We need our own hand-pushed measuring trolley for the metre-gauge tram lines we maintain. A crew sets it on the track 100 to 300 m ahead of the tamping machine, where it sends back a laser beam for the machine to line and level by. While it is pushed along it also records gauge, cant and distance. Our workshop will build about 20 a year and our crews will repair them, so keep it to work that ordinary tools can undo.

The rails are 49E1, with a head 67 mm wide, and 1,000 mm apart measured 14 mm below their tops. In practice we find 990 to 1,040 mm, up to 100 mm of cant in curves of either hand, and curves down to 25 m radius. I want gauge and cant to 1 mm, and distance in steps of 1 mm or finer. The beam has to stay level across the track and keep its height over the high rail. We must be able to shift it 75 mm each way, aim it 4 degrees each way in both directions, and put it within 20 mm on a receiver at 300 m. The trolley must never connect the two rails electrically.

It has to stand by itself on a 4 % grade. It is pushed with the 40 mm square bar we already have, which can put 80 N m into whatever holds it. Two people take it off the track, and nobody should carry more than 25 kg at a time. Stowed in the van it gets 1.3 m along the track direction, 1.6 m across and 0.7 m of height. It runs on 12 V, eight hours to a charge, outdoors in rain and sun.

# The design

**What the track and the crew ask for**

The trolley must follow a gauge that changes by 50 mm and level its head over 100 mm of cant, which is 5.4° across rail centres 1,067 mm apart. I work with a mass of 57 kg, so each of four wheels carries 140 N. A 4 % grade pulls 57 × 9.81 × 0.04 = 22 N. The worst handling load is one end lifted with a jerk: half the weight is 280 N, doubled and rounded up to 600 N. The push bar adds 80 N m.

**Four wheels, not three**

Three wheels always sit on a twisted track. But with two on one rail and one on the other, 460 mm apart, the edge of support passes about 112 mm from the middle. The weight then resists tipping with 559 N × 0.112 m = 63 N m, less than the push bar's 80. Four wheels give 559 × 0.23 = 129 N m. The price is that a wheel may lift on bad twist. The three that stay down always include both wheels of one axle, and the frame leans as that pair does. Say the near rail is level and the far one drops 4 mm from one axle to the other: cant is 0 at the first, 2 mm at the trolley's middle and 4 mm at the second. With the second far wheel hanging 4 mm clear, the trolley reads 0. So the reading is true, but for an axle 230 mm from the middle.

**Following the gauge**

A fixed frame with a small feeler would be simpler. Set for 990 mm, it would have 50 mm of side play at 1,040 mm and no steady reference for the beam. So the far pair of wheels is a sprung carriage that slides on the main frame. The springs hold all four flanges against the gauge faces, with about 35 to 65 N each. The beams meet at 985 mm and collars reach polyurethane buffers at 1,050 mm. A spring-return potentiometer reads the position, and its ball tip only bears on a lug, so shaft bending puts no side load on it.

The carriage hangs on two 16 mm hardened shafts, in ball bushes 292 mm apart inside the beams. The lifting bail is 465 mm beyond the outer bushes, so a 600 N jerk bends the pair with 279 N m. The bail is 249 mm off centre, so the shafts share this unevenly: I estimate 1,650 N on the right outer bush and 520 N on the inner one. That bends the right shaft with 520 N × 0.292 m = 152 N m, about 380 MPa at the outer bush; a pin hole for the collar would see 470 MPa. A 12 mm shaft would see nearly 900 MPa at the bush alone. With the carriage right out, the lever is 50 mm longer and the pin hole would lie nearer the bush, which would make some 670 MPa there. So a plunger latches the carriage in at 986 mm, and this must be done before a lift. If a crew forgets, the springs push the carriage right out, so the collars are slit and clamp on the shafts, with an M4 screw each, instead of being pinned; the carriage's own blocks stay pinned. That leaves 152 × 515 / 465 = 168 N m, or about 420 MPa, at the bush. The 640 N proof lift makes it 445, so the shaft's maker must confirm a higher yield. At 3 N m the collar's screw pulls with some 3,700 N, of which 500 N closes the slit. The other 3,200 N presses each half on with about twice as much, so at a friction of 0.12 the grip should be 2 × 6,400 × 0.12 = 1,500 N, against the 1,200 N with which a buffer stops the sprung carriage; the clamps' grip has to be tested. The 1,650 N, or 1,820 in that lift, calls for long bushes, rated 2,350 N static; the inner ones are short and self-aligning.

**Frame**

Beams are 50 × 40 × 2 tube and the wheel forks 35 × 20 × 2, all S235. At 20 a year, sawn tube and laser-cut plate welded in a jig need no other tooling. Ties run 40 mm below the beams, which leaves the space between them to the sensors and the cradle. Each push bar socket is 41 mm inside and stands on an 8 mm foot that spreads the bar's moment over the beam's side.

**Wheels that insulate**

Steel wheels would need insulated hubs. Solid nylon treads do the job directly, turned from cast rod and screwed to aluminium hubs on two sealed 6004 bearings. The axle stands still between two lugs, so two M8 screws release a wheelset. The far parking roller has a rubber tyre on a nylon hub, so it does not bridge the rails either.

**Distance from its own wheel**

Counting turns of a running wheel fails on wear: 0.5 mm off an 80 mm radius is 0.6 %, or 6 m in a kilometre. A separate 200 mm wheel with a stainless rim turns a 1,000-pulse encoder, giving 628 / 1,000 = 0.63 mm a pulse. It trails about 620 mm from the trolley's middle. In a 25 m curve it therefore shifts (620² − 230²) / 50,000 = 6.6 mm across the rail. The 28 mm rim runs centred on the head and still has 12.9 mm to the head's edge. A torsion spring presses its arm down, and a plunger parks it raised.

**Keeping the beam level over the high rail**

If the head levelled about the trolley's middle, 100 mm of cant would change its height over the high rail by 50 mm. So a cradle hinges above one rail and a screw 793 mm away lifts its far end until a spirit level reads true. A knob then clamps it to a slotted stay, whose slot ends are the stops at −1.25° and +6.25°, or 116 mm of cant. For a curve of the other hand the trolley is turned round, and the pedestal is turned on its symmetrical dowels.

The hinge is 188 mm above the rail, so at 100 mm of cant it leans about 18 mm sideways. The cross slide takes that out.

**Shifting and aiming**

The cross slide is an aluminium dovetail with brass gibs, moved ±100 mm by a bought self-locking Tr12 × 3 screw and read by vernier. Pan and tilt each use an M10 × 0.5 screw on an 80 mm arm. Its 7 mm of travel each way gives 5°. One degree of knob turn moves the beam 5.2 mm at 300 m, so 20 mm is nearly 4° of knob. Sprung pushers opposite the screws remove backlash.

The laser, a 20 × beam expander and their bench sit in a gasketed aluminium case. A folded hood runs about 235 mm past the window against sun and rain, though a notch 60 mm wide in its top leaves the first 70 mm open from above. A telescope alongside finds the receiver.

**Standing still**

A bought toggle clamp presses a rubber pad on the outside of the near rail head and draws the flanges in. A brake lever swings a rubber pad just past centre on to one near wheel, and a far lever puts the rubber roller on the other rail. The locked wheel alone holds perhaps 140 N × 0.2 = 28 N in the wet, little more than the 22 N pull, so clamp and roller matter.

**Power and leads**

The electronics draw about 1.5 W, so eight hours need 12 Wh. The 12 V, 12 Ah sealed battery holds 144 Wh, far more than the shift needs, and weighs 3.6 kg. Its box has two vents for gas. Sensor leads cross to the sliding carriage in slack bows. The six M12 ports on the box differ in coding or count of pins, so no plug fits a wrong socket there. The head's lead has spare length coiled under the rear flap, for when the pedestal is turned.

**Assembly and service**

1. Weld frame, carriage and cradle, then paint.
2. Fit wheelsets, then the shafts with their blocks, then the carriage. Each collar is clamped on its shaft beforehand, with its outer face 232 mm from the shaft's far end. Blocks are screwed from below through 7 mm holes, so each settles where its shaft runs freely.
3. Add sensors, rail clamp and odometer, then cradle, wheel brake, slide and head.
4. Fit box, battery and leads, then calibrate on reference track.

Head with pedestal, and the box, come off by hand knobs and thumb screws.

**Check against the brief**

- Gauge 990 to 1,040 mm: met, 985 to 1,050.
- Cant 100 mm, either hand: met, 116, by turning the trolley round.
- 25 m curves: met for the odometer, and for the wheels, as the rails bow only 230² / 50,000 = 1.1 mm between the axles.
- Gauge and cant to 1 mm: to be tested in calibration; where a wheel lifts, the cant is that of one axle, 230 mm from the trolley's middle. This stays open: twist above 2 mm between the axles can put it over 1 mm out at the middle, so a sensor must tell which wheel has lifted.
- Distance steps: met, 0.63 mm.
- Recording: not shown; the control board takes in all three sensors, but its memory and software have yet to be designed.
- Level across the track: to 1 mm/m, by the spirit level.
- Height over the high rail: met within 1.3 mm; the hinge above that rail sinks 188 × (1 − cos 5.4°) = 0.8 mm, and the level adds 0.5.
- Shift 75 mm: met, 82 left after the lean at 100 mm of cant, counted from the head's own place, 10 mm to the near side of the trolley's middle.
- Aim 4°: met, 5°.
- 20 mm at 300 m: to be tested.
- Rails insulated: met by the nylon and rubber on the far side, since the odometer's steel rim puts the frame on the near rail; measure each trolley.
- 4 % grade: to be tested, wet.
- Push bar: fits, 40 mm in 41, once the socket's inner seam is dressed; 80 N m to be proof-loaded.
- 25 kg a person: met on estimate for head and pedestal, about 18 kg, and the box, 7. A fuller tally puts the whole nearer 65 kg, which leaves 40 for two people. With forks 600 mm and bail 700 mm from the middle, the near one gets 40 × 700 / 1,300 = 22 kg, and odometer and clamp add to that. So weigh the first one, end by end; if either is over 25 kg, the odometer must come off too. At 65 kg a jerked end pulls 65 × 9.81 = 638 N, 6 % over the 600 N used above, so the proof lift must be at least 640 N, more if the first one weighs more, and done with the carriage right out, as a crew may forget the latch.
- Van space: met, 1,145 × 1,417 × 591 mm with the wheels latched in.
- 12 V, eight hours: met, 12 Wh of 144.
- Rain and sun: sealed and hooded, but for the main switch, which still needs a sealing boot; to be tested.
- Ordinary tools: met for the screwed joints; bearings, spring pins and pressed bushes also need circlip pliers, a punch and a small press.

The weak spots are the shafts and their long bushes under a jerked lift, which need a proof lift, the clamped collars, whose grip has to be tested because they guard the crew, the turning round for opposite curves, and wheel lift on twisted track.

design.py (build123d, millimetres) builds the pieces and their assembly, and ends with product, the parts list, where each made piece names the folder of its shop programs. Its other words: bodies: what moves as one, the first standing still; joins: how the copies of a body hold; joints: a tree, each at 0 in the pose drawn; stops: copies that meet at the end of a range; loops: pins that close a linkage; couples: gears, screws, belts and cables; followers: pushed along until they touch; rolls: how it runs on the floor; springs: their two ends; cables: drawn only; order: each copy with the way it comes from, and how far; show: about six seconds of the product at work; along: threaded on before the wire is fixed; bends: pressed aside as the other moves; yearly: how many are made in a year; spec: the ratings, loads, sizes and flows of such a product; drives: what moves each axis; tools: tool points with their payload; unit: two parts of one bought reducer or screw. Part 1 of 6:

FILE: design.py
"""Laser and measuring trolley for metre-gauge track: x along the track, y toward the far rail."""

import math
from functools import cache

from build123d import *


UP, DOWN, RIGHT, LEFT, BACK, FRONT = (0, 0, 1), (0, 0, -1), (1, 0, 0), (-1, 0, 0), (0, 1, 0), (0, -1, 0)
LOW = (Align.CENTER, Align.CENTER, Align.MIN)
HIGH = (Align.CENTER, Align.CENTER, Align.MAX)
SIDES = (-1, 1)

# Stock sheet and plate
T1, T16, T2, T23, T3, T34, T5, T6, T8, T10, T13 = 0.91, 1.52, 1.9, 2.28, 3.04, 3.42, 4.76, 6.35, 7.94, 9.53, 12.7

# Threads: pitch, clearance hole; heads: diameter, height, key
PITCH = {2.5: 0.45, 3: 0.5, 4: 0.7, 5: 0.8, 6: 1, 8: 1.25, 10: 1.5}
CLEAR = {3: 3.4, 4: 4.5, 5: 5.5, 6: 6.6, 8: 9}
CAP_HEAD = {2.5: (4.5, 2.5, 2), 3: (5.5, 3, 2.5), 4: (7, 4, 3), 5: (8.5, 5, 4), 6: (10, 6, 5), 8: (13, 8, 6)}
BUTTON_HEAD = {3: (5.7, 1.65, 2), 4: (7.6, 2.2, 2.5), 5: (9.5, 2.75, 3), 6: (10.5, 3.3, 4)}
SUNK_KEY = {3: 2, 4: 2.5, 5: 3, 6: 4}
SUNK_HEAD = 2.24  # head diameter over thread diameter, ISO 10642
HEXAGON = {4: (7, 2.8, 3.2, 5), 5: (8, 3.5, 4.7, 6.2), 6: (10, 4, 5.2, 7), 8: (13, 5.3, 6.8, 9.2)}  # flats, bolt head, nut, lock nut
WASHER, LARGE_WASHER = {5: (5.3, 10, 1), 6: (6.4, 12, 1.6), 8: (8.4, 16, 1.6)}, (6.4, 18, 1.6)
BONDED_SEAL, BONDED_T = {4: (4.5, 5.4, 7), 5: (5.7, 6.8, 9), 6: (6.7, 8, 10)}, 1  # inside of the lip, inside and outside of the steel
STAR = {8: (40, 26, 14, 13, 14), 6: (32, 21, 12, 10, 13), 5: (25, 16, 10, 8, 9.5)}  # DIN 6336: diameter, height, hub, its height, depth of the insert
CLINCH_NUT = {4: (5.4, 7.9, 2), 6: (8.7, 11, 4)}  # hole, body, height
POINT = 0.3  # height of a drill's point over its diameter

# Track: 1000 mm between the heads of two 49E1 rails, 14 mm below their tops. All heights are above the rail top.
GAUGE, GAUGE_DEPTH, RAIL_HEAD = 1000, 14, 67

# Running wheels
TREAD_D, FLANGE_D, WHEEL_W, WHEEL_X = 160, 204, 88, 230
FLANGE_T, FLANGE_TAPER = 14, 0.25  # thickness where it meets the rail's gauge face, and the slope of that side
WHEEL_Y = GAUGE / 2 - FLANGE_T
AXLE_Z = TREAD_D / 2
RAIL_TOP = (FLANGE_D - TREAD_D) / 2  # off the track it stands on its flanges
DISH_D, WEB = (140, 144), (20, 44)  # inner and outer dish; the web between them
HUB_D, HUB_FLANGE_D, HUB, HUB_PCD = 54, 84, (10, 70), 69
AXLE_D, AXLE_COLLAR = 20, (25, 27)
BEARING_6004 = (20, 27, 42, 12)  # bore, inner ring, outside, width
BEARING_3202 = (15, 21, 35, 15.9)

# Frame: welded tube, as width, height, wall
BEAM, FORK, TIE, SOCKET, ARM = (50, 40, 2), (20, 35, 2), (40, 40, 2), (45, 45, 2), (25, 15, 1.5)
BEAM_X, BEAM_Z, BEAM_END, SIDE_Y = 90, 150, 280, 575
BEAM_TOP, BEAM_LOW = BEAM_Z + BEAM[1] / 2, BEAM_Z - BEAM[1] / 2
BEAM_IN, BEAM_OUT = BEAM_X - BEAM[0] / 2, BEAM_X + BEAM[0] / 2
FORK_Y, FORK_X = (460, 590), 365
FORK_Z, FORK_LOW, FORK_FACE = BEAM_LOW - FORK[1] / 2, BEAM_LOW - FORK[1], FORK_X + FORK[0] / 2
FORK_IN = (FORK_Y[0] + FORK[0] / 2, FORK_Y[1] - FORK[0] / 2)
AXLE_L = FORK_IN[1] - FORK_IN[0] - 0.1
AXLE_MID = sum(FORK_IN) / 2 - WHEEL_Y  # from the back of the flange
SILL_L, LUG_W = 285, 30
TIE_Y, TIE_POST_L = (-263, 235), 40
SOCKET_Y, SOCKET_Z, SOCKET_L, SOCKET_PIN, SOCKET_BOSS = -222, 177.5, 74, 22, (18, 12)  # for a push bar; the trolley is lifted by forks and bail, with box and pedestal off
SOCKET_FOOT = (60, 132, 204)  # width, from and to in height: it spreads the bar's moment over the whole side of the beam
DRAIN_D, DRAIN_Y, CARRIAGE_DRAIN_Y = 6, (-520, 120), 490
SLEEVE = (7, 12, 40)  # bore, outside, length: it keeps a bolt from crushing a tube
CLIP_Y, CLIP_Z, CLIP_REACH, CLIP_TAB, LEAD_Z = (-400, -120, 45), 144, 11, 2.4, 108  # cable clips on the left beam, and the leads under the sensor plate
BAIL_D, BAIL_R, BAIL_X, BAIL_W, BAIL_STUB, BAIL_LEG, BAIL_LEAN = 12, 18, 158, 182, 45, 104, 44

# Gauge slide
GAUGE_RANGE = (-15, 50)
CARRIAGE_END = BEAM_END - GAUGE_RANGE[0]
BLOCK, BLOCK_L, BLOCK_SCREW_X = (43, 34), 66, 14  # the blocks lie on the tubes' floors, clear of the walls and of the seam, which is turned up
BLOCK_HOLE, BLOCK_WASHER = 7, (5.3, 15, 1.2)  # wide, so that the blocks are screwed down where the shafts run freely
SHAFT_D, SHAFT_L, SHAFT_END, SHAFT_PIN = 16, 495, 352, 335
SHAFT_Z = BEAM_LOW + BEAM[2] + BLOCK[1] / 2
SHAFT_WASHER = (6.4, 30, 1.5)  # keeps the inner block on its shaft against the spring, until the guide is in its beam
BALL_BUSH, BUSH_SEAT, BUSH_GROOVE = (26, 36), 25, (27.2, 1.3)  # diameter and length; depth of solid block behind it; circlip groove
WIPER = (25, 3)  # in the outer block's far cap; a like recess seats the buffer in the near cap, and the spring in the inner block
BLOCK_Y, BLOCK_SCREW = -14, 15  # the inner block's solid end, which looks toward the far rail, and its screws behind that
OUTER_BLOCK, OUTER_L, OUTER_Y = (44, 34), 82, TIE_Y[1]  # the outer block stands over the tie post
OUTER_SCREWS = (17, 33)  # four screws, from its middle: their washers lie 5.5 clear of the post, beyond its weld
LONG_BUSH, OUTER_BORE, OUTER_LAND = (28, 70), 29.6, 3  # the outer bush takes 1650 N when the bail is jerked; it rocks on a land, and so lines up with its shaft
BLOCK_CAP = (33, 2, 5.8, 19)  # flange, its thickness, spigot's length, bore
BUFFER = (25, 17, 25)  # outside, bore, length: it stops the sprung carriage within 8 mm, with 1.2 kN
BUFFER_Y = OUTER_Y - OUTER_L / 2 - BLOCK_CAP[1] + WIPER[1] - BUFFER[2]
COLLAR_D, COLLAR_L, COLLAR_SKIRT = 30, 15, (25, 52)  # the latch's pin rides on the skirt, and drops by itself once the wheels are in
COLLAR_CLAMP = (11, 5, 1.5)  # its screw's height over the shaft's axis, the head's seat from the slit's middle, the slit's width: a pin hole would weaken the shaft
COLLAR_Y, SPRING_Y = BUFFER_Y - GAUGE_RANGE[1] - COLLAR_L, BLOCK_Y - WIPER[1]
LATCH_Y, LATCH_GAUGE, LATCH_BOSS, LATCH_SPIGOT = COLLAR_Y + 5, -14, (20, 11), (16, 1.5)  # the latch drops behind a collar, and holds the wheels drawn in
GAUGE_SPRING = (2, 24, 28, 246)  # wire, outside, coils, free length: 35 to 65 N each
SHAFT_BLOCK_Y, SHAFT_BLOCK_SCREWS = CARRIAGE_END + 2, (10, 56)
SENSOR_PLATE, SENSOR_TONGUE, SENSOR_LUG_Y = (148, 110, 188), (118, 280), 372  # width, from y, to y; the tongue runs on between the outer blocks' washers
POT, POT_AT, POT_FOOT = (19, 138, 18), (35, 232), (15, 40)
POT_ROD, POT_STROKE = (5, 154), (-20, 55)  # its own spring holds the ball tip on the lug, which is free to shift across it as the shafts bend
POT_Z = BEAM_LOW + POT[2] / 2
TILT_SENSOR, TILT_SENSOR_AT, TILT_SENSOR_FOOT = (44, 44, 22), (-22, 150), 28

# Wheel brake and parking lever
BRAKE_AT = (350, -533, 153)
BRAKE_PAD, BRAKE_GRIP, BRAKE_TAIL, BRAKE_TOE, BRAKE_RANGE = (45, 186), (55, 115), (20, 6), 36, 30  # reach and angle; reach and radius; it ends just past centre, with 1.8 mm of squeeze
BRAKE_RUBBER, BRAKE_CORE, BRAKE_SET = (35, 20), (16, 21), 4  # diameter and length; a slot sets the pad so far in or out, and the pad is turned on as it wears
PARK_AT = (540, 82)
PARK_FOOT, PARK_ELBOW, PARK_GRIP, PARK_PIN, PARK_RANGE = (-6, -58.5), (50, 20), (80, 112), (26, 45), 45  # the foot ends just past centre, 1.5 into the rail's crown
PARK_ROLLER, PARK_AXLE = (50, 26, 12, 25), (20, 35, 60.5)  # tyre, hub, bore, width: it rolls on across the rail, and holds along it; collar, its length, whole length
LEVER_STUD = 16

# Rail clamp: a toggle whose pad bears on the outside of the 49E1 head, drawn about the handle's pivot
CLAMP_AT, CLAMP_BASE, CLAMP_HOLES = (395, -528, 80), 13, [(x, z) for x in (-13, 13) for z in (-14, 30)]
CLAMP_LEAN, CLAMP_RANGE = 8, 40
CLAMP_ARM_PIN, CLAMP_LINK_PIN, CLAMP_HANDLE_PIN = (35, 55), (24, 10.5), (52, CLAMP_LEAN)  # reach and angle
CLAMP_PAD = (GAUGE / 2 + RAIL_HEAD + CLAMP_AT[1], -GAUGE_DEPTH - CLAMP_AT[2])
CLAMP_GRIP, CLAMP_SQUEEZE = (115, 198), 1
CLAMP_CATCH = (30, 31)  # reach and angle of the dimples that hold the handle open

# Odometer; the arm is drawn about its pivot
ODO_X, ODO_Z, ODO_D, ODO_W, ODO_RIM, ODO_WEB = -400, 182, 200, 28, 3, 14
ODO_HUB = (-210, ODO_D / 2 - RAIL_TOP - ODO_Z)
ODO_HOLES, ODO_HOLE_D, ODO_RANGE = (4, 104, 25), 48, 40  # holes: count, pitch circle, first angle
CHEEK_Y = (-570, -486)  # inner faces of the two cheeks
ODO_FACE = CHEEK_Y[0] - T8
BRIDGE, BRIDGE_AT, BRIDGE_SCREW = (40, 25), (-145, 23), 11
ODO_KNEE, ODO_TAIL, ODO_ARCH = (-105, -55), 42, [(-128, 62), (-85, 76), (-48, 52), (-45, -10)]
ARCH_KNOB, ARCH_KNOB_AT = 16, (-66, 64)
POST, POST_X, SHELF_Z = (25, 20), (-358, -312), 196
SHELF_X, SHELF_TONGUE = (-380, -205), -472
SHELF_TOP = SHELF_Z + T8
PIVOT_BLOCK_Y, PIVOT_BLOCK_W, PIVOT_SCREWS = -568.9, 47, (32, 52)
PIVOT_D, ARBOR_D, PIVOT_L = 12, 18, 49.2
ARM_SPRING, ARM_SPRING_Y, ARM_SPRING_LEGS = (3, 12, 6, 3.5, 30), -514, (48, 53)  # wire, radius, turns, pitch, preload
SPRING_SPACER = (18.5, 26, 5)  # one at each end of the coil keeps its legs on their pegs
PEG_X, PEG_D, PEG_L, PEG_HOLE = (40, -45), 6, 30, 5.97
PEG_Z = -ARM_SPRING[1] - ARM_SPRING[0] / 2 - PEG_D / 2
PLUNGER_AT, PLUNGER_BLOCK, PLUNGER_SCREW, PLUNGER_TRAVEL = (-52, -4), (36, 19, 34), 12, 6
STAY_HOLES, SCRAPER_W = [(-156, -80), (-140, -80), (-92, -86), (-58, -86)], 60
HOUSING_D, HOUSING_L, HOUSING_FLANGE, HOUSING_PCD, HOUSING_SPIGOT = 58, 46, (80, 6), 69, (40, 7.5)
HOUSING_MOUTH, ODO_BEARING_AT, SEAL = 40, 1, (20, 30, 7)
ODO_SEAT_D, ODO_STUB, KEY = 14, (6, 31), (4, 10, 2.5, 1.8)  # along the axle from the cheek's outer face
ODO_WHEEL_AT = ODO_FACE + (GAUGE + RAIL_HEAD - ODO_W) / 2  # the rim runs centred on the rail's crown
ODO_KEY_AT = ODO_WHEEL_AT + ODO_WEB / 2
COUPLING, COUPLING_AT, COUPLING_SCREWS = (16, 22), 21.5, (3.5, 18.5)
ENCODER, ENCODER_PILOT, ENCODER_PCD, ADAPTER_T, ADAPTER_PCD = (40, 35), 20, 30, 5, 49
ENCODER_GLAND, ENCODER_SHAFT = (17, 38), (6, 30)
JUNCTION, JUNCTION_AT, JUNCTION_LID, JUNCTION_WALL = (58, 98, 64), (-248, -529), 10, 3
JUNCTION_H = JUNCTION[2] - JUNCTION_LID
JUNCTION_PORT, JUNCTION_SCREWS, JUNCTION_FIXING, JUNCTION_RIB, JUNCTION_RIB_HOLE = 28, (22, 42), 28, 8, 6.5
JUNCTION_LAMP_AT = (0, -32)
ELBOW, ELBOW_LEAN = (68, 87), 36  # the encoder's angled plug

# Levelling cradle. Its hinge stands on the high rail; for a curve of the other hand the trolley is turned round, and the pedestal on it.
HINGE_Y, HINGE_D, HINGE_L, HINGE_BUSH = -537, 12, 224, (14, 15)  # two plastic bushes in each knuckle: outside, length
KNUCKLE_D, KNUCKLE_L, KNUCKLE_GAP, KNUCKLE_PAD, ARM_GAP = 24, 30, 2.5, (12, 6), 13  # the gap holds two flanges and the end play
HINGE_Z, KNUCKLE_X = BEAM_TOP + KNUCKLE_PAD[1] + KNUCKLE_D / 2, (BEAM_X - KNUCKLE_L - KNUCKLE_GAP, BEAM_X)  # on the frame, and on the cradle
ARM_Z, ARM_IN = BEAM_TOP + ARM_GAP + ARM[1] / 2, BEAM_X - ARM[0] / 2
ARM_START, ARM_DRAIN = HINGE_Y + 8, 25
ARM_COPE = (HINGE_Y - ARM_START, HINGE_Z - ARM_Z)  # the end is coped to its knuckle
HEAD_Y, SADDLE_Y, SADDLE_TOP = -10, 100, BEAM_TOP + ARM_GAP + TIE[1]
ARM_END, TAIL_Y = (HEAD_Y + s * SADDLE_Y + TIE[0] / 2 for s in SIDES)  # the backs of the two saddles
FAR_SADDLE, SPINE_Z = (134, 20), BEAM_TOP + ARM_GAP + FORK[1] / 2  # length and bevel: spine, far saddle and tail sink between the beams
SADDLE_L, SADDLE_DRAIN = 2 * (ARM_IN - T3), 30  # welded caps close the saddles and the tail
PEDESTAL_STUD, PEDESTAL_INSERT = 50, (6, 10, 8)  # two knobs from below hold the pedestal
DOWEL_X, DOWEL_L, DOWEL_HOLE = 54, 12, 6.2  # two dowels place it, either way round
LEVEL_RANGE = (-1.25, 6.25)  # from 23 mm of fall to 116 mm of cant, between the rails' middles
LEVEL_X, LEVEL_Y, LEVEL_LUG, LEVEL_LUG_Z, LEVEL_ROD = -100, 256, (135, 30), 193, 125  # the screw stands on the left beam
LEVEL_KNOB_Z, TAIL_END = BEAM_TOP + LEVEL_ROD, LEVEL_Y - LEVEL_LUG[1] / 2
LOCK_Y, LOCK_Z, LOCK_BOLT, LOCK_SLEEVE = 130, 194, (6, 200), 68  # one bolt clamps the cradle's right ear to a slotted stay
EAR_X, LOCK_EAR, EAR_RISE, EAR_HOLE = 58, 24, 6, 9  # the hole takes the end of the bolt's square neck
STAY_W, STAY_Y, STAY_TOP, STAY_FOOT, STAY_R, STAY_SLOT = 46, 136, 275, 26, 3.5, 7
STAY_X = EAR_X + 0.3  # the stay is set to the hung cradle with a feeler gauge, and springs to the ear when it is clamped
STAY_BOLTS, STAY_HOLE, STAY_PLATE_W = (43, 12), 11, 20  # wide holes in the sensor plate let it shift 3 mm each way, and a thick plate bridges them
VIAL, VIAL_AT, VIAL_FOOT = (14, 30, 14), (-72, 92), 20

# Cross slide, drawn about the head's middle
BASE_PLATE = (180, 240)
BED_Z = SADDLE_TOP + T8
BED, BED_TAIL, BED_SCREWS, BED_BORES = (172, 130, 49), (90, 174), [(x, y) for x in (-30, 30) for y in (-40, 50)], (22, 60, 33)
DOVETAIL, DOVETAIL_ANGLE = (66, 12), 60  # root width, height
DOVETAIL_LEAN = 1 / math.tan(math.radians(DOVETAIL_ANGLE))
SLIDE_TRAVEL, SCREW_LEAD, SCREW_Z, CHANNEL = 100, 3, 35, (28, 21, 7)  # channel: width, floor, corner radius
CHANNEL_DRAINS = [(0, -40), (0, 150)]
CHANNEL_NOTCH = (12.7, 2)  # width, depth: the pan pivot's tip passes through it, over the channel's closed end
GIB, GIB_SCREW_X, GIB_SCREW_PITCH = (24, 12.5), 51, 78
GIB_STRIP, STRIP_POCKET, STRIP_PITCH = (5, 12), (5.2, 6.5), 42  # four set screws take the shake out of the slide; pocket: diameter, floor
SLIDE_LOCK_Y, SLIDE_LOCK_STUD = 63, 80  # it stays over the dovetail through the whole travel
SLIDE_W, SLIDE_Y, SLIDE_FINGER = 220, (-70, 112), (25, 147)  # the finger carries the end of the scale
BED_TOP = BED_Z + BED[2]
SLIDE_Z = BED_TOP + GIB[1]
SLIDE_TOP = SLIDE_Z + T13
NUT_W, NUT_Y, NUT_SCREW = 24, 55, 6
NUT_TOP = SLIDE_Z - BED_Z - SCREW_Z
THRUST_COLLAR, THRUST_PLATE, THRUST_SCREW = (18, 6), (72, 16, 48), 26  # plate: width, from and to above the bed's foot
HANDWHEEL_D, HANDWHEEL_HUB, HANDWHEEL_GRIP, HANDWHEEL_BORE = 60, (20, 40), 14, 10  # the long hub sets the rim beyond the slide's reach
CRANK, CRANK_R = (14, 30), 20
HANDWHEEL_Y = BED_TAIL[1] + T13 + 1.1
SCALE_W, SCALE_MARGIN, TICK = 12, 1.5, (0.15, 0.3)  # a tick at each millimetre: width, depth
POINTER_X, POINTER_Y, POINTER_W, POINTER_GAP, VERNIER = 70, 34, 24, 0.4, 10  # the pointer stands flush under the scale; its vernier reads tenths

# Pan and tilt
DISC_D, DISC_T = 130, 1.5
TABLE, YOKE_W, YOKE_TOP, WALL_TOP, YOKE_SCREW = (216, 140), 208, 393, 370, (45, 35)
TABLE_Z = SLIDE_TOP + DISC_T
TABLE_T, WAVE_H, TILT_FLOAT = 12, 1.5, 0.6  # the table is faced; a wave spring holds each axis to one face, whatever the plates measure
YOKE_Z, YOKE_IN = TABLE_Z + TABLE_T, TABLE[1] / 2 - T10
TILT_Z, TILT_BLOCK, TILT_BOLT = 392, (40, 34), 25
AIM_RANGE, AIM_X, AIM_GAP, AIM_PITCH, AIM_TRAVEL = 5, 80, 22, 0.5, 7
AIM_LUG, AIM_HEIGHT, AIM_SCREW, AIM_BORE, AIM_FLANGE = (40, 18, 34), 22, 14, 16, (20, 2)
AIM_D, AIM_NECK, AIM_KNOB, CUP_BORE, CUP_DEPTH = 10, (14, 22), (24, 16), 13, 60
AIM_WAIST = (2, 1.5)  # a groove round the knob: width, depth
AIM_NOSE = 9.2  # it passes the 9.46 core of the bush's thread
ANVIL, ANVIL_STEM = (20, 4), (6, 8)
AIM_THREAD = AIM_GAP - ANVIL[1] + AIM_LUG[1] + AIM_TRAVEL
AIM_CLIP = AIM_GAP - ANVIL[1] - AIM_FLANGE[1] - AIM_TRAVEL
AIM_SPRING = (1.3, 10.5, 30, 112)  # wire, outside, coils, free length: 36 to 54 N
PUSHER, PUSHER_BORE, PUSHER_DOME = (12.8, 45), (11, 39), 20  # it slides in the cup, and keeps the spring straight while the anvil swings across its tip
AIM_SEAT = ANVIL[1] + PUSHER[1] - PUSHER_BORE[1]
AIM_FITTED = AIM_GAP - AIM_FLANGE[1] + CUP_DEPTH - AIM_SEAT
PUSHER_TRAVEL = 10
PAN_LOCK_AT, PAN_LOCK_ROD, PAN_LOCK_GAP = (-101, -61), 20, 0.5
SHOULDER = (10, 16, 8, 13)  # diameter, length, thread, thread length

# Head
TRAY_Z, HEAD_TRAY_L, TAB_X, TAB_W, TAB_TOP, HOOD_SCREW_Z = 412, 290, 124, 32, 450, 436
CASE, CASE_X, GASKET_T, GASKET_SET = (150, 100, 3), (-151, 158), 3, 2
CASE_Z = TRAY_Z + T3
HEAD_TOP, CASE_MID = CASE_Z + CASE[1], CASE_Z + CASE[1] / 2
CASE_ENDS = (CASE_X[0] - GASKET_SET, CASE_X[1] + GASKET_SET)
BENCH_W, BENCH_BOLTS, BENCH_SCREW = 100, [(0, -TILT_BOLT), (0, TILT_BOLT), (-120, 0), (80, 0)], 35
BENCH_Z = CASE_Z + CASE[2]
BENCH_TOP = BENCH_Z + T10
TOP_BAR = (20, 12)
TOP_BAR_Z = HEAD_TOP - CASE[2] - TOP_BAR[1] / 2
HANDLE_X, HANDLE_SPAN, HANDLE_H, HANDLE_BAR, HANDLE_SEAT = -5, 112, 54, (16, 22), 10
OPTIC_D, OPTIC_H, OPTIC_X, CLAMP_T, CLAMP_BODY, CLAMP_FEET, CLAMP_SLIT = 35, 38, (-45, 40), 16, (23, 32), (-14, 18), 4
OPTIC_Z = BENCH_TOP + OPTIC_H
LASER_X, LASER_L, EXPANDER_L, EXPANDER_BELL = -5, 90, 80, (52, 55)
WINDOW, WINDOW_OPEN, WINDOW_RING, WINDOW_PCD, WINDOW_SEAL = (50, 3), 42, 66, 58, (46, 2, 1.6)
DRIVER_BOARD, DRIVER_AT, BOARD_T, BOARD_INSET, STANDOFF_H = (48, 76), (121, 0), 1.6, 4, 8
KEY_SWITCH_AT, LAMP_AT, HEAD_SOCKET_AT = (-38, 12), (0, 15), (40, 5)  # on the rear plate
DESICCANT, DESICCANT_AT = (50, 20, 8), (-110, 37)  # on the bench, behind the front plate
LEAD_COIL = (30, 5.2, 2)  # radius, pitch, turns: the spare of the head's 1.1 m lead lies under the flap, and is let out when the pedestal is turned round
HEAD_LEAD_D, LEAD_STRAP = 5, (12, 1.5)  # a strap holds the coil: width, thickness
SIGHT_X, SIGHT_H, SIGHT_Z, SIGHT_L, SIGHT_END, EYEPIECE = 84, 75, 450, 266, 326, (42, 85)
EYEPIECE_SCREWS = (4, 27, 45)  # count, pitch circle, first angle
SIGHT_CLAMP_T, SIGHT_ACCESS = 25, 10  # the clamp's screws are driven through plugged holes in the case's near wall
TURRET, TURRET_X = (20, 33), 150  # diameter and reach: two of them set the cross hairs on the beam
HOOD_W, HOOD_LEAN, HOOD_X, HOOD_LOW, HOOD_CHIN, HOOD_TIP, HOOD_R = 180, 15, (-398, 200), 370, -100, 14, 2
HOOD_OPEN, HOOD_NOTCH, HOOD_SLOT = (-165, 166, 153), (-235, 60), (114, 26, 450, 492)
FLAP_END, FLAP_LOW, HOOD_RAKE = 291, 405, 6
SEAM_W, SEAM_X, SEAM_Z, SEAM_STEP = 30, 188, 455, 36
FLAP_HINGE, FLAP_HINGE_Y, FLAP_HINGE_HOLES = (25, 50, 6), 55, (17, 15)
FLAP_SIDE_SCREW, FLAP_BACK_SCREW = (16, 482), (104, 100)  # from the hinge, and height; from the middle, and down the back

# Equipment box
BOX_TRAY, BOX_TRAY_R, TRAY_STUDS = (300, 380, 37), 2.5, [(x, y) for x in (-100, 100) for y in (-85, 45)]
BOX_Y, BOX_Z = CARRIAGE_END + BOX_TRAY[1] / 2, BEAM_TOP + T23
BOX, BOX_R, LID, LID_GASKET = (292, 370, 154), 2, (300, 380, 15), (6, 5, 3.3)  # gasket: width, thickness, squeezed
BOX_FLOOR, LID_Z = BOX_Z + T16, BOX_Z + BOX[2] + LID_GASKET[2]
LID_POSTS, POST_FLATS = [(x, y) for x in (-120, 120) for y in (-168, 168)], 10
BOX_SOCKETS, BOX_SCREW = [(-153, 108), (-153, 76)], (-145, 20)
THUMB_COLLAR, THUMB_HOLE, THUMB_WASHER = (12, 10), 13.5, (12, 24, 8)  # the screws' collars seat on the box and pin it in the tray; soft washers keep it from rattling
THUMB_WASHER_AT = ((BOX_TRAY[0] - BOX[0]) / 2 + THUMB_COLLAR[1] - THUMB_WASHER[2]) / 2  # midway between tray and head, which squeeze it by a quarter
DATA_SOCKET, MAIN_SWITCH = (-110, 108), (-60, 108)
BOX_VENTS, VENT_BORE = [(140, 56), (30, 124)], 12  # inlet and outlet for the battery's gas: EN 62485-2 asks 0.8 cm2 of each
INLET_AT, INLET_PITCH, INLET_SLOT = (-18, -145), 28, 26  # three sockets in the floor take the sensors' leads
BOX_INLETS = [(INLET_AT[0] + k * INLET_PITCH, INLET_AT[1]) for k in (-1, 0, 1)]
BATTERY, BATTERY_Y, BATTERY_TAB, STRAP_W, STRAP_STUD, BATTERY_PAD = (151, 98, 95), 30, (-62, 37), 50, 95, (5, 3.5)
SEAT_H, TAB, TAB_BOOT, TAB_FUSE = 25, (0.8, 6.3, 8), (6, 10, 20), (12, 16, 30)  # the seat's lips hold the battery across the track
CONTROL_BOARD, CONTROL_AT, POWER_BOARD, POWER_AT = (110, 72), (62, -86), (90, 64), (-62, -86)

# M12 connectors to IEC 61076-2. Each port has a coding of its own, so that no plug goes into a wrong socket.
# Contacts on the ring and in the middle, their diameter, and the angles of keyways and ribs on the socket's core
CODINGS = {"A5": (4, 1, 1, [90], []), "B5": (4, 1, 1, [250], [90]), "D4": (4, 0, 1, [90, 270], []), "A8": (7, 1, 0.8, [90], []), "T4": (4, 0, 1.5, [90], []), "L5": (5, 0, 1.5, [90], [270])}
CONTACT_RING, CODING_KEY = 5.5, 0.9

# Keyed headers on the three boards
POWER_PLUGS = {"battery": (-24, 23), "switch": (-4, 23), "logic": (24, 23), "charger": (-18, -23), "head": (20, -23)}
CONTROL_PLUGS = {"supply": (-34, 28), "data": (34, 28), "odometer": (-32, -28), "cant": (-12, -28), "gauge": (6, -28)}
DRIVER_PLUGS = {"supply": (-14, 24), "lamp": (-14, 8), "laser": (-14, -8), "key": (-14, -24)}
HEADER_H, XH_PITCH, VH_PITCH = 7, 2.5, 3.96  # JST XH and VH
# Two-wire plugs that would do harm if swapped differ in their count of pins; the wires take the outer two
POWER_PINS = {"battery": 2, "switch": 3, "logic": 2, "charger": 2, "head": 3}
DRIVER_PINS = {"supply": 2, "lamp": 3, "laser": 4, "key": 5}


# ---------------------------------------------------------------- features


def facing(spot, way, along=None):
    """A place with its z along way and its x along along."""
    return Location(Plane(spot, x_dir=along or (BACK if abs(way[0]) > 0.9 else RIGHT), z_dir=way))


def at(x, y, z, way=UP, along=None):
    """A place in the trolley, by its height above the rail top."""
    return facing((x, y, z + RAIL_TOP), way, along)


def behind(place, t):
    """The other face of a wall of that thickness."""
    return place * facing((0, 0, -t), DOWN)


def polar(reach, angle):
    return (reach * math.cos(math.radians(angle)), reach * math.sin(math.radians(angle)))


def ring_of(count, diameter, start=0):
    return [polar(diameter / 2, start + 360 * k / count) for k in range(count)]


def corners(size, inset=BOARD_INSET, about=(0, 0)):
    return [(about[0] + i * (size[0] / 2 - inset), about[1] + j * (size[1] / 2 - inset)) for i in SIDES for j in SIDES]


def holes(d, depth, way, spots, point=False):
    """Holes from each spot along way; a blind one ends in the drill's point."""
    with Locations(*[Plane(spot, z_dir=way) for spot in spots]):
        Cylinder(d / 2, depth, align=LOW, mode=Mode.SUBTRACT)
        if point:
            with Locations((0, 0, depth)):
                Cone(d / 2, 0, POINT * d, align=LOW, mode=Mode.SUBTRACT)


def tapped(m, depth, way, spots):
    """Blind threads, drilled three pitches deeper."""
    holes(round(m - PITCH[m] + 0.01, 1), depth + 3 * PITCH[m], way, spots, point=True)
    holes(m, depth, way, spots)


def countersunk(m, depth, way, spots):
    holes(CLEAR[m], depth, way, spots)
    with Locations(*[Plane(spot, z_dir=way) for spot in spots]):
        Cone(SUNK_HEAD * m / 2, m / 2, (SUNK_HEAD - 1) * m / 2, align=LOW, mode=Mode.SUBTRACT)


def counterbored(m, depth, way, spots):
    holes(CLEAR[m], depth, way, spots)
    holes(CAP_HEAD[m][0] + 1.5, m + 0.5, way, spots)


def turned(*points):
    """Half section through the z axis, as radius and height."""
    return Face(Wire.make_polygon([(r, 0, z) for r, z in points]))


def web(*discs):
    """The outline stretched round discs (x, y, radius), which are given anticlockwise."""
    leave, arrive = [], []
    for (x0, y0, r0), (x1, y1, r1) in zip(discs, discs[1:] + discs[:1]):
        out = math.degrees(math.atan2(y1 - y0, x1 - x0) - math.acos((r0 - r1) / math.hypot(x1 - x0, y1 - y0)))
        leave.append(out)
        arrive.append(out)
    edges = []
    for k, (x, y, r) in enumerate(discs):
        first, turn, (xn, yn, rn) = arrive[k - 1], (leave[k] - arrive[k - 1]) % 360, discs[(k + 1) % len(discs)]
        rim = [Vector(x, y) + Vector(polar(r, first + turn * f)) for f in (0, 0.5, 1)]
        edges += [Edge.make_three_point_arc(*rim), Edge.make_line(rim[2], Vector(xn, yn) + Vector(polar(rn, leave[k])))]
    return Face(Wire(edges))


def tube_section(w, h, wall):
    """Rectangular tube across the x axis."""
    with BuildSketch(Plane.YZ) as section:
        RectangleRounded(w, h, 1.5 * wall)
        RectangleRounded(w - 2 * wall, h - 2 * wall, 0.5 * wall, mode=Mode.SUBTRACT)
    return section.sketch


def tube(section, length, start=(0, 0), end=(0, 0)):
    """A length of tube along x from the origin; each end is cut at (mitre, bevel)."""
    spare = section[0] + section[1]
    extrude(tube_section(*section).moved(Pos(-spare, 0, 0)), length + 2 * spare, dir=RIGHT)
    for x, (mitre, bevel), keep in ((0, start, Keep.TOP), (length, end, Keep.BOTTOM)):
        split(bisect_by=Plane((x, 0, 0), z_dir=(1, -math.tan(math.radians(mitre)), -math.tan(math.radians(bevel)))), keep=keep)


def folded(plane, t, r, *line):
    """The section of a bent sheet: line runs through the sharp corners of one face, and the metal lies to its left."""
    points = [Vector(p) for p in line]
    ways = [(b - a).normalized() for a, b in zip(points, points[1:])]
    lefts = [Vector(-w.Y, w.X) for w in ways]
    inner = [p + (a + b) * (t / (1 + a.dot(b))) for p, a, b in zip(points, lefts[:1] + lefts, lefts + lefts[-1:])]
    with BuildSketch(plane) as section:
        Polygon(*points, *inner[::-1], align=None)
        for k in range(1, len(points) - 1):
            radii = (r + t, r) if ways[k - 1].cross(ways[k]).Z > 0 else (r, r + t)
            for corner, radius in zip((points[k], inner[k]), radii):
                fillet(section.sketch_local.vertices().sort_by_distance(corner)[0], radius)
    return section.sketch


def pan(size, t, r):
    """An open box on z = 0, folded up on four sides; the end walls close the corners."""
    w, l, h = size
    bend = r + t
    extrude(folded(Plane.XZ, t, r, (-w / 2, h), (-w / 2, 0), (w / 2, 0), (w / 2, h)), l / 2 - bend, both=True)
    extrude(folded(Plane.YZ, t, r, (-l / 2, h), (-l / 2, 0), (l / 2, 0), (l / 2, h)), w / 2 - bend, both=True)
    with Locations(*[(0, s * (l - t) / 2, bend + t) for s in SIDES]):
        Box(w - 0.6, t, h - bend - t, align=LOW)
    with Locations(*[(s * (w - t) / 2, 0, bend + t) for s in SIDES]):
        Box(t, l - 2 * t - 1, h - bend - t, align=LOW)


def hood_half(z):
    """Half the hood's outer width at a height."""
    return HOOD_W / 2 + (HEAD_TOP - z) * math.tan(math.radians(HOOD_LEAN))


def hood_side(side):
    """The outward normal of the hood's near (-1) or far (1) side."""
    return (0, side * math.cos(math.radians(HOOD_LEAN)), math.sin(math.radians(HOOD_LEAN)))


def on_hood(x, side, z, under=0):
    """A point on that side of the hood, from the middle of the head's top."""
    return Vector(x, side * hood_half(z), z - HEAD_TOP) - Vector(hood_side(side)) * under


def down_hood(z):
    """The way down the hood's side to a height."""
    return (HEAD_TOP - z) / math.cos(math.radians(HOOD_LEAN))


def raked(z):
    """How far the seam between hood and flap has run forward at a height."""
    return (down_hood(z) - HOOD_TIP) * math.tan(math.radians(HOOD_RAKE))


def seam(side):
    """The middle screw of the seam strip, on the hood's outer face."""
    return facing(on_hood(SEAM_X - raked(SEAM_Z), side, SEAM_Z), hood_side(side)) * Rot(0, 0, side * HOOD_RAKE)


# ---------------------------------------------------------------- hole patterns and places that two pieces share

WHEEL_BEARINGS = (AXLE_MID - AXLE_COLLAR[1] / 2 - BEARING_6004[3], AXLE_MID + AXLE_COLLAR[1] / 2)
BLOCK_SPOTS = [(s * BLOCK_SCREW_X, BLOCK_Y - BLOCK_SCREW) for s in SIDES] + [(i * OUTER_SCREWS[0], OUTER_Y + j * OUTER_SCREWS[1]) for j in SIDES for i in SIDES]  # from a beam's middle
STAY_SPOTS = [(STAY_BOLTS[0], STAY_Y + s * STAY_BOLTS[1]) for s in SIDES]
SENSOR_LUG_Z = BEAM_Z - 1
POT_SCREWS = [(POT_AT[0] + s * POT_FOOT[0], POT_AT[1] + s * POT_FOOT[1]) for s in SIDES]
TILT_SENSOR_SCREWS = [(TILT_SENSOR_AT[0], TILT_SENSOR_AT[1] + s * TILT_SENSOR_FOOT) for s in SIDES]
POST_SPOTS = [(x, -y) for x in POST_X for y in FORK_Y]
PIVOT_SPOTS = [(ODO_X + x, PIVOT_BLOCK_Y + PIVOT_BLOCK_W / 2) for x in PIVOT_SCREWS]
PLUNGER_Y = -FORK_Y[1] - FORK[0] / 2
PLUNGER_SPOTS = [(ODO_X + PLUNGER_AT[0] + s * PLUNGER_SCREW, PLUNGER_Y + PLUNGER_BLOCK[1] / 2) for s in SIDES]
JUNCTION_SPOTS = [(JUNCTION_AT[0] + s * 12, JUNCTION_AT[1] + s * JUNCTION_FIXING) for s in SIDES]
CHEEK_SCREWS = [(0, 0)] + [(BRIDGE_AT[0] + s * BRIDGE_SCREW, BRIDGE_AT[1]) for s in SIDES]
PEDESTAL_SPOTS, DOWEL_SPOTS = [(0, s * SADDLE_Y) for s in SIDES], [(s * DOWEL_X, s * SADDLE_Y) for s in SIDES]
VIAL_SPOTS = [(VIAL_AT[0], VIAL_AT[1] + s * VIAL_FOOT) for s in SIDES]
GIB_X, GIB_Y, GIB_L = DOVETAIL[0] / 2, sum(SLIDE_Y) / 2, SLIDE_Y[1] - SLIDE_Y[0]
GIB_SPOTS = [(s * GIB_SCREW_X, GIB_Y + k * GIB_SCREW_PITCH) for s in SIDES for k in (-1, 0, 1)]
STRIP_SCREWS_Y = [GIB_Y + (k - 1.5) * STRIP_PITCH for k in range(4)]
NUT_SPOTS = [(s * NUT_SCREW, NUT_Y) for s in SIDES]
POINTER_SPOTS = [(POINTER_X + 7, POINTER_Y + s * 6) for s in SIDES]
SCALE_TICKS = [(x, 10 if x % 50 == 0 else 7 if x % 10 == 0 else 5 if x % 5 == 0 else 3.5) for x in range(-SLIDE_TRAVEL, SLIDE_TRAVEL + VERNIER)]  # place and length
VERNIER_TICKS = [(k * (VERNIER - 1) / VERNIER, 5 if k % 5 == 0 else 3.5) for k in range(VERNIER + 1)]
POINTER_REACH, POINTER_H = SLIDE_W / 2 + T1 - POINTER_X, GIB[1] - POINTER_GAP
YOKE_SPOTS = [(i * YOKE_SCREW[0], j * (YOKE_IN + T10 / 2)) for i in SIDES for j in SIDES] + [(i * (YOKE_W - T10) / 2, j * YOKE_SCREW[1]) for i in SIDES for j in SIDES]
AIM_SCREWS_X = [i * AIM_X + j * AIM_SCREW for i in SIDES for j in SIDES]
PAN_LUG_Y, PAN_SCREW_Z = TABLE[1] / 2 + AIM_GAP + AIM_LUG[1] / 2, SLIDE_TOP + AIM_HEIGHT
TILT_LUG_Z, TILT_SCREW_Y = TRAY_Z - AIM_GAP - AIM_LUG[1] / 2, -TABLE[1] / 2 - AIM_HEIGHT
HINGE_GROOVE = BEAM_X + KNUCKLE_L / 2 + 1.6
TRUNNION_Y = TABLE[1] / 2 + WAVE_H - SHOULDER[1]
HANDLE_FEET = [HANDLE_X + s * HANDLE_SPAN / 2 for s in SIDES]
END_SCREWS = [(s * BENCH_SCREW, BENCH_Z + T10 / 2 - CASE_MID) for s in SIDES] + [(0, TOP_BAR_Z - CASE_MID)]
DRIVER_SPOTS = corners(DRIVER_BOARD, about=DRIVER_AT)
FLAP_SCREWS_Y = [i * FLAP_HINGE_Y + j * FLAP_HINGE_HOLES[1] for i in SIDES for j in SIDES]
FLAP_BACK = facing((FLAP_END - HOOD_X[1], 0, 0), (math.cos(math.radians(HOOD_RAKE)), 0, -math.sin(math.radians(HOOD_RAKE))))
FLAP_SEATS = [facing(on_hood(FLAP_SIDE_SCREW[0], s, FLAP_SIDE_SCREW[1]), hood_side(s)) for s in SIDES] + [FLAP_BACK * Pos(s * FLAP_BACK_SCREW[0], -FLAP_BACK_SCREW[1], 0) for s in SIDES]
STRAP_SPOTS = [(s * STRAP_STUD, BATTERY_Y) for s in SIDES]
BOARD_SPOTS = corners(POWER_BOARD, about=POWER_AT) + corners(CONTROL_BOARD, about=CONTROL_AT)


# ---------------------------------------------------------------- frame and far carriage


def long_beam(mitre):
    """A beam from the near fork, with the holes in its floor."""
    tube(BEAM, BEAM_END + SIDE_Y, start=(mitre, 0))
    holes(BLOCK_HOLE, BEAM[2], UP, [(y + SIDE_Y, x, -BEAM[1] / 2) for x, y in BLOCK_SPOTS])
    holes(DRAIN_D, BEAM[2], UP, [(y + SIDE_Y, 0, -BEAM[1] / 2) for y in DRAIN_Y])


def make_left_beam():
    with BuildPart() as beam:
        long_beam(-45)
        holes(LATCH_SPIGOT[0] + 0.5, BEAM[2], FRONT, [(LATCH_Y + SIDE_Y, BEAM[0] / 2, SHAFT_Z - BEAM_Z)])  # for the gauge latch
    return beam.part


def make_right_beam():
    with BuildPart() as beam:
        long_beam(45)
    return beam.part


def make_carriage_beam():
    with BuildPart() as beam:
        tube(BEAM, SIDE_Y - CARRIAGE_END, start=(45, 0))
        holes(BLOCK_HOLE, BEAM[1], DOWN, [(SIDE_Y - SHAFT_BLOCK_Y - y, s * BLOCK_SCREW_X, BEAM[1] / 2) for y in SHAFT_BLOCK_SCREWS for s in SIDES])  # right through, for either hand
        holes(DRAIN_D, BEAM[1], DOWN, [(SIDE_Y - CARRIAGE_DRAIN_Y, 0, BEAM[1] / 2)])
        holes(SLEEVE[1] + 0.2, BEAM[1], DOWN, [(SIDE_Y - BOX_Y - y, BEAM_X - x, BEAM[1] / 2) for x, y in TRAY_STUDS if x > 0])
    return beam.part


def make_top_rail():
    with BuildPart() as rail:
        tube(BEAM, 2 * BEAM_X, start=(45, 0), end=(-45, 0))
    return rail.part


def make_fork_bar():
    with BuildPart() as bar:
        tube(FORK, FORK_X - BEAM_X, end=(-45, 0))
    return bar.part


def make_fork_end():
    with BuildPart() as end:
        tube(FORK, FORK_Y[1] - FORK_Y[0], start=(45, 0), end=(-45, 0))
    return end.part


def make_sill():
    with BuildPart() as sill:
        tube(FORK, SILL_L, start=(0, -45), end=(0, 45))
    return sill.part


def make_axle_lug():
    with BuildPart() as lug:
        with BuildSketch():
            Circle(LUG_W / 2)
            Rectangle(LUG_W, FORK_LOW - AXLE_Z, align=(Align.CENTER, Align.MIN))
            Circle(8.2 / 2, mode=Mode.SUBTRACT)
        extrude(amount=T13)
    return lug.part


def make_tie_post():
    with BuildPart() as post:
        tube(TIE, TIE_POST_L)
        holes(4, TIE[2], DOWN, [(TIE_POST_L / 2, 0, TIE[1] / 2)])  # vent
    return post.part


def make_tie():
    with BuildPart() as tie:
        tube(TIE, 2 * BEAM_OUT)
    return tie.part


def make_push_bar_socket():
    with BuildPart() as socket:
        tube(SOCKET, SOCKET_L)
        holes(CLEAR[8], SOCKET[2], DOWN, [(SOCKET_PIN, 0, SOCKET[1] / 2)])
    return socket.part


def make_socket_foot():
    width, low, high = SOCKET_FOOT
    with BuildPart() as foot:
        with BuildSketch():
            RectangleRounded(width, high - low, 3, align=(Align.CENTER, Align.MIN))
        extrude(amount=T8)
    return foot.part


def make_socket_boss():
    r, h = SOCKET_BOSS[0] / 2, SOCKET_BOSS[1]
    with BuildPart() as boss:
        revolve(turned((4, 0), (r, 0), (r, h - 0.5), (r - 0.5, h), (4, h)), Axis.Z)
    return boss.part


def make_latch_boss():
    (d, h), (spigot, deep) = LATCH_BOSS, LATCH_SPIGOT
    with BuildPart() as boss:
        revolve(turned((6, -deep), (spigot / 2, -deep), (spigot / 2, 0), (d / 2, 0), (d / 2, h - 0.5), (d / 2 - 0.5, h), (6, h)), Axis.Z)
    return boss.part


def make_cradle_stay():
    """About the lock's bolt, with its foot turned in; the ends of the slot stop the cradle."""
    hinge, foot = Vector(HINGE_Y - LOCK_Y, HINGE_Z - LOCK_Z), BEAM_LOW - LOCK_Z
    middle, bolt = math.degrees(math.atan2(-hinge.Y, -hinge.X)), math.degrees(LOCK_BOLT[0] / 2 / hinge.length)
    with BuildPart() as stay:
        extrude(folded(Plane.YZ.offset(STAY_Y - LOCK_Y), T34, STAY_R, (STAY_TOP - LOCK_Z, T34), (foot, T34), (foot, -STAY_FOOT)), STAY_W / 2, both=True)
        fillet(stay.edges().filter_by(Axis.Z).group_by(Axis.Y)[-1], 6)
        with BuildSketch():
            with BuildLine():
                arcs = [CenterArc(hinge, hinge.length + s * STAY_SLOT / 2, middle + LEVEL_RANGE[0] - bolt, LEVEL_RANGE[1] - LEVEL_RANGE[0] + 2 * bolt) for s in SIDES]
                for end in (0, 1):
                    Line(*[arc @ end for arc in arcs])
            make_face()
        extrude(amount=T34, both=True, mode=Mode.SUBTRACT)
        holes(CLEAR[5], T34, BACK, [(y - LOCK_Y, foot, x - STAY_X) for x, y in STAY_SPOTS])
    return stay.part


def make_stay_plate():
    with BuildPart() as plate:
        with BuildSketch():
            RectangleRounded(STAY_PLATE_W, 2 * STAY_BOLTS[1] + STAY_PLATE_W, 3)
            with Locations([(0, s * STAY_BOLTS[1]) for s in SIDES]):
                Circle(CLEAR[5] / 2, mode=Mode.SUBTRACT)
        extrude(amount=T5)
    return plate.part


def sleeve_of(length):
    with BuildPart() as sleeve:
        with BuildSketch():
            Circle(SLEEVE[1] / 2)
            Circle(SLEEVE[0] / 2, mode=Mode.SUBTRACT)
        extrude(amount=length)
    return sleeve.part


def make_crush_sleeve():
    return sleeve_of(SLEEVE[2])


def make_hinge_bar():
    with BuildPart() as bar:
        tube(FORK, 2 * BEAM_IN)
        holes(4, FORK[2], UP, [(BEAM_IN, 0, -FORK[1] / 2)])  # vent
    return bar.part


def make_knuckle_pad():
    with BuildPart() as pad:
        Box(KNUCKLE_L, *KNUCKLE_PAD, align=LOW)
    return pad.part


def make_knuckle():
    r, bore = KNUCKLE_D / 2, HINGE_BUSH[0] / 2
    with BuildPart() as knuckle:
        revolve(turned((bore + 0.5, 0), (r - 0.5, 0), (r, 0.5), (r, KNUCKLE_L - 0.5), (r - 0.5, KNUCKLE_L), (bore + 0.5, KNUCKLE_L), (bore, KNUCKLE_L - 0.5), (bore, 0.5)), Axis.Z)
    return knuckle.part


def make_sensor_plate():
    (width, first, last), (tongue, tip) = SENSOR_PLATE, SENSOR_TONGUE
    with BuildPart() as plate:
        with BuildSketch() as outline:
            with Locations((0, first)):
                Rectangle(width, last - first, align=(Align.CENTER, Align.MIN))
                Rectangle(tongue, tip - first, align=(Align.CENTER, Align.MIN))
            fillet(outline.vertices(), 4)
            for d, spots in ((4, POT_SCREWS + TILT_SENSOR_SCREWS), (STAY_HOLE, STAY_SPOTS)):
                with Locations(*spots):
                    Circle(d / 2, mode=Mode.SUBTRACT)
        extrude(amount=T5)
    return plate.part


def make_sensor_lug():
    with BuildPart() as lug:
        with BuildSketch():
            Rectangle(2 * BEAM_IN, 34)
        extrude(amount=T5)
    return lug.part


def make_bail():
    rise = Vector(0, *polar(BAIL_LEG, BAIL_LEAN))
    foot = Vector(0, BAIL_STUB, 0)
    with BuildPart() as bail:
        with BuildLine() as path:
            FilletPolyline((0, 0, 0), foot, foot + rise, foot + rise + Vector(BAIL_W, 0, 0), foot + Vector(BAIL_W, 0, 0), (BAIL_W, 0, 0), radius=BAIL_R)
        with BuildSketch(Plane.XZ):
            Circle(BAIL_D / 2)
        sweep(path=path.wire())
    return bail.part

# ---------------------------------------------------------------- running wheels


def make_wheel():
    tread, tip = TREAD_D / 2, FLANGE_D / 2
    side = lambda r: FLANGE_T + FLANGE_TAPER * (tread + GAUGE_DEPTH - r)
    with BuildPart() as wheel:
        with BuildSketch(Plane.XZ) as section:
            Polygon((HUB_D / 2, WEB[0]), (DISH_D[0] / 2 - 6, WEB[0]), (DISH_D[0] / 2, 0), (tip, 0), (tip, side(tip)), (tread, side(tread)), (tread, WHEEL_W - 1.5), (tread - 1.5, WHEEL_W),
                    (DISH_D[1] / 2 + 1, WHEEL_W), (DISH_D[1] / 2, WHEEL_W - 1), (DISH_D[1] / 2, WEB[1]), (HUB_D / 2, WEB[1]), align=None)
            for corner, radius in (((tip, 0), 4), ((tip, side(tip)), 5), ((tread, side(tread)), 6), ((DISH_D[1] / 2, WEB[1]), 4)):
                fillet(section.sketch_local.vertices().sort_by_distance(corner)[0], radius)
        revolve(axis=Axis.Z)
        holes(CLEAR[5], WEB[1] - WEB[0], DOWN, [(*p, WEB[1]) for p in ring_of(4, HUB_PCD, 45)])
    return wheel.part


def make_hub():
    bore, body, flange, (first, last) = BEARING_6004[2] / 2 - 0.01, HUB_D / 2 - 0.02, HUB_FLANGE_D / 2, HUB
    shoulder, groove = WHEEL_BEARINGS[0], WHEEL_BEARINGS[1] + BEARING_6004[3]
    with BuildPart() as hub:
        revolve(turned((bore - 2.5, first), (flange - 1, first), (flange, first + 1), (flange, WEB[0]), (body, WEB[0]), (body, last - 1), (body - 1, last), (bore + 0.6, last), (bore, last - 0.6),
                       (bore, groove + 1.85), (22.25, groove + 1.85), (22.25, groove), (bore, groove), (bore, shoulder), (bore - 2.5, shoulder)), Axis.Z)  # groove to DIN 472
        holes(5, WEB[0] - first, UP, [(*p, first) for p in ring_of(4, HUB_PCD, 45)])
    return hub.part


def make_axle():
    seat, end, collar, half = AXLE_D / 2 - 0.005, AXLE_D / 2 - 0.25, AXLE_COLLAR[0] / 2, AXLE_L / 2  # seats to g6: the inner rings stand still under their load
    shoulder = AXLE_COLLAR[1] / 2
    lead = shoulder + BEARING_6004[3] + 1
    upper = [(collar, shoulder), (seat, shoulder), (seat, lead), (end, lead + 1), (end, half - 0.8), (end - 0.8, half), (0, half)]
    with BuildPart() as axle:
        revolve(turned(*[(r, -z) for r, z in upper[::-1]], *upper), Axis.Z)
        for s in SIDES:
            tapped(8, 16, (0, 0, -s), [(0, 0, s * half)])
    return axle.part


# ---------------------------------------------------------------- gauge slide


def block_section(size=BLOCK, corner=3):
    with BuildSketch() as section:
        Rectangle(*size)
        chamfer(section.vertices(), corner)
    return section.sketch


def make_bush_block():
    groove = BUSH_SEAT + BALL_BUSH[1]
    with BuildPart() as block:
        extrude(block_section(), BLOCK_L)
        holes(SHAFT_D + 1.5, BLOCK_L, UP, [(0, 0, 0)])
        holes(BALL_BUSH[0], BLOCK_L - BUSH_SEAT, DOWN, [(0, 0, BLOCK_L)])
        holes(*BUSH_GROOVE, UP, [(0, 0, groove)])  # groove to DIN 472
        holes(*WIPER, UP, [(0, 0, 0)])
        tapped(5, 10, BACK, [(s * BLOCK_SCREW_X, -BLOCK[1] / 2, BLOCK_SCREW) for s in SIDES])
    return block.part


def make_outer_block():
    with BuildPart() as block:
        extrude(block_section(OUTER_BLOCK, 1.5), OUTER_L / 2, both=True)
        holes(LONG_BUSH[0] + 0.05, OUTER_L, UP, [(0, 0, -OUTER_L / 2)])
        for s in SIDES:
            holes(OUTER_BORE, (OUTER_L - OUTER_LAND) / 2, (0, 0, -s), [(0, 0, s * OUTER_L / 2)])
        tapped(5, 10, BACK, [(i * OUTER_SCREWS[0], -OUTER_BLOCK[1] / 2, j * OUTER_SCREWS[1]) for i in SIDES for j in SIDES])
    return block.part


def make_block_cap():
    (flange, t, spigot, bore), (recess, deep), r = BLOCK_CAP, WIPER, OUTER_BORE / 2 + 0.025
    with BuildPart() as cap:
        revolve(turned((bore / 2, -spigot), (r - 0.5, -spigot), (r, 0.5 - spigot), (r, 0), (flange / 2, 0), (flange / 2, t), (recess / 2 + 0.3, t), (recess / 2, t - 0.3), (recess / 2, t - deep), (bore / 2, t - deep)), Axis.Z)
    return cap.part


def make_buffer():
    outside, bore, length = BUFFER
    with BuildPart() as buffer:
        with BuildSketch():
            Circle(outside / 2)
            Circle(bore / 2, mode=Mode.SUBTRACT)
        extrude(amount=length)
    return buffer.part


def make_shaft_block():
    with BuildPart() as block:
        extrude(block_section(), BLOCK_L)
        holes(SHAFT_D + 0.02, BLOCK_L, UP, [(0, 0, 0)])
        tapped(5, 10, BACK, [(s * BLOCK_SCREW_X, -BLOCK[1] / 2, z) for s in SIDES for z in SHAFT_BLOCK_SCREWS])
        holes(5, BLOCK[1], FRONT, [(0, BLOCK[1] / 2, SHAFT_PIN - SHAFT_BLOCK_Y)])
    return block.part


def make_gauge_shaft():
    start, r = SHAFT_END - SHAFT_L, SHAFT_D / 2
    with BuildPart() as shaft:
        revolve(turned((0, 0), (r - 1, 0), (r, 1), (r, SHAFT_L - 1), (r - 1, SHAFT_L), (0, SHAFT_L)), Axis.Z)
        holes(5, SHAFT_D, FRONT, [(0, r, SHAFT_PIN - start)])
        tapped(6, 12, UP, [(0, 0, 0)])
    return shaft.part


def make_collar():
    r, bore, (skirt, length), (rise, seat, slit) = COLLAR_D / 2, SHAFT_D / 2, COLLAR_SKIRT, COLLAR_CLAMP
    with BuildPart() as collar:
        revolve(turned((bore, 0), (skirt / 2, 0), (skirt / 2, 1 - length), (skirt / 2 + 1, -length), (r - 0.5, -length), (r, 0.5 - length), (r, COLLAR_L - 0.5), (r - 0.5, COLLAR_L),
                       (bore + 0.5, COLLAR_L), (bore, COLLAR_L - 0.5)), Axis.Z)
        with Locations((0, 0, -length)):  # slit along its top, skirt and all
            Box(slit, COLLAR_D, length + COLLAR_L, align=(Align.CENTER, Align.MAX, Align.MIN), mode=Mode.SUBTRACT)
        holes(CLEAR[4], seat, LEFT, [(seat, -rise, COLLAR_L / 2)])
        holes(CAP_HEAD[4][0] + 0.5, r, RIGHT, [(seat, -rise, COLLAR_L / 2)])
        holes(4, r, LEFT, [(0, -rise, COLLAR_L / 2)])
    return collar.part


def make_gauge_spring():
    wire, outside = GAUGE_SPRING[:2]
    with BuildPart() as spring:
        with BuildSketch():
            Circle(outside / 2)
            Circle(outside / 2 - wire, mode=Mode.SUBTRACT)
        extrude(amount=COLLAR_Y - SPRING_Y)
    return spring.part
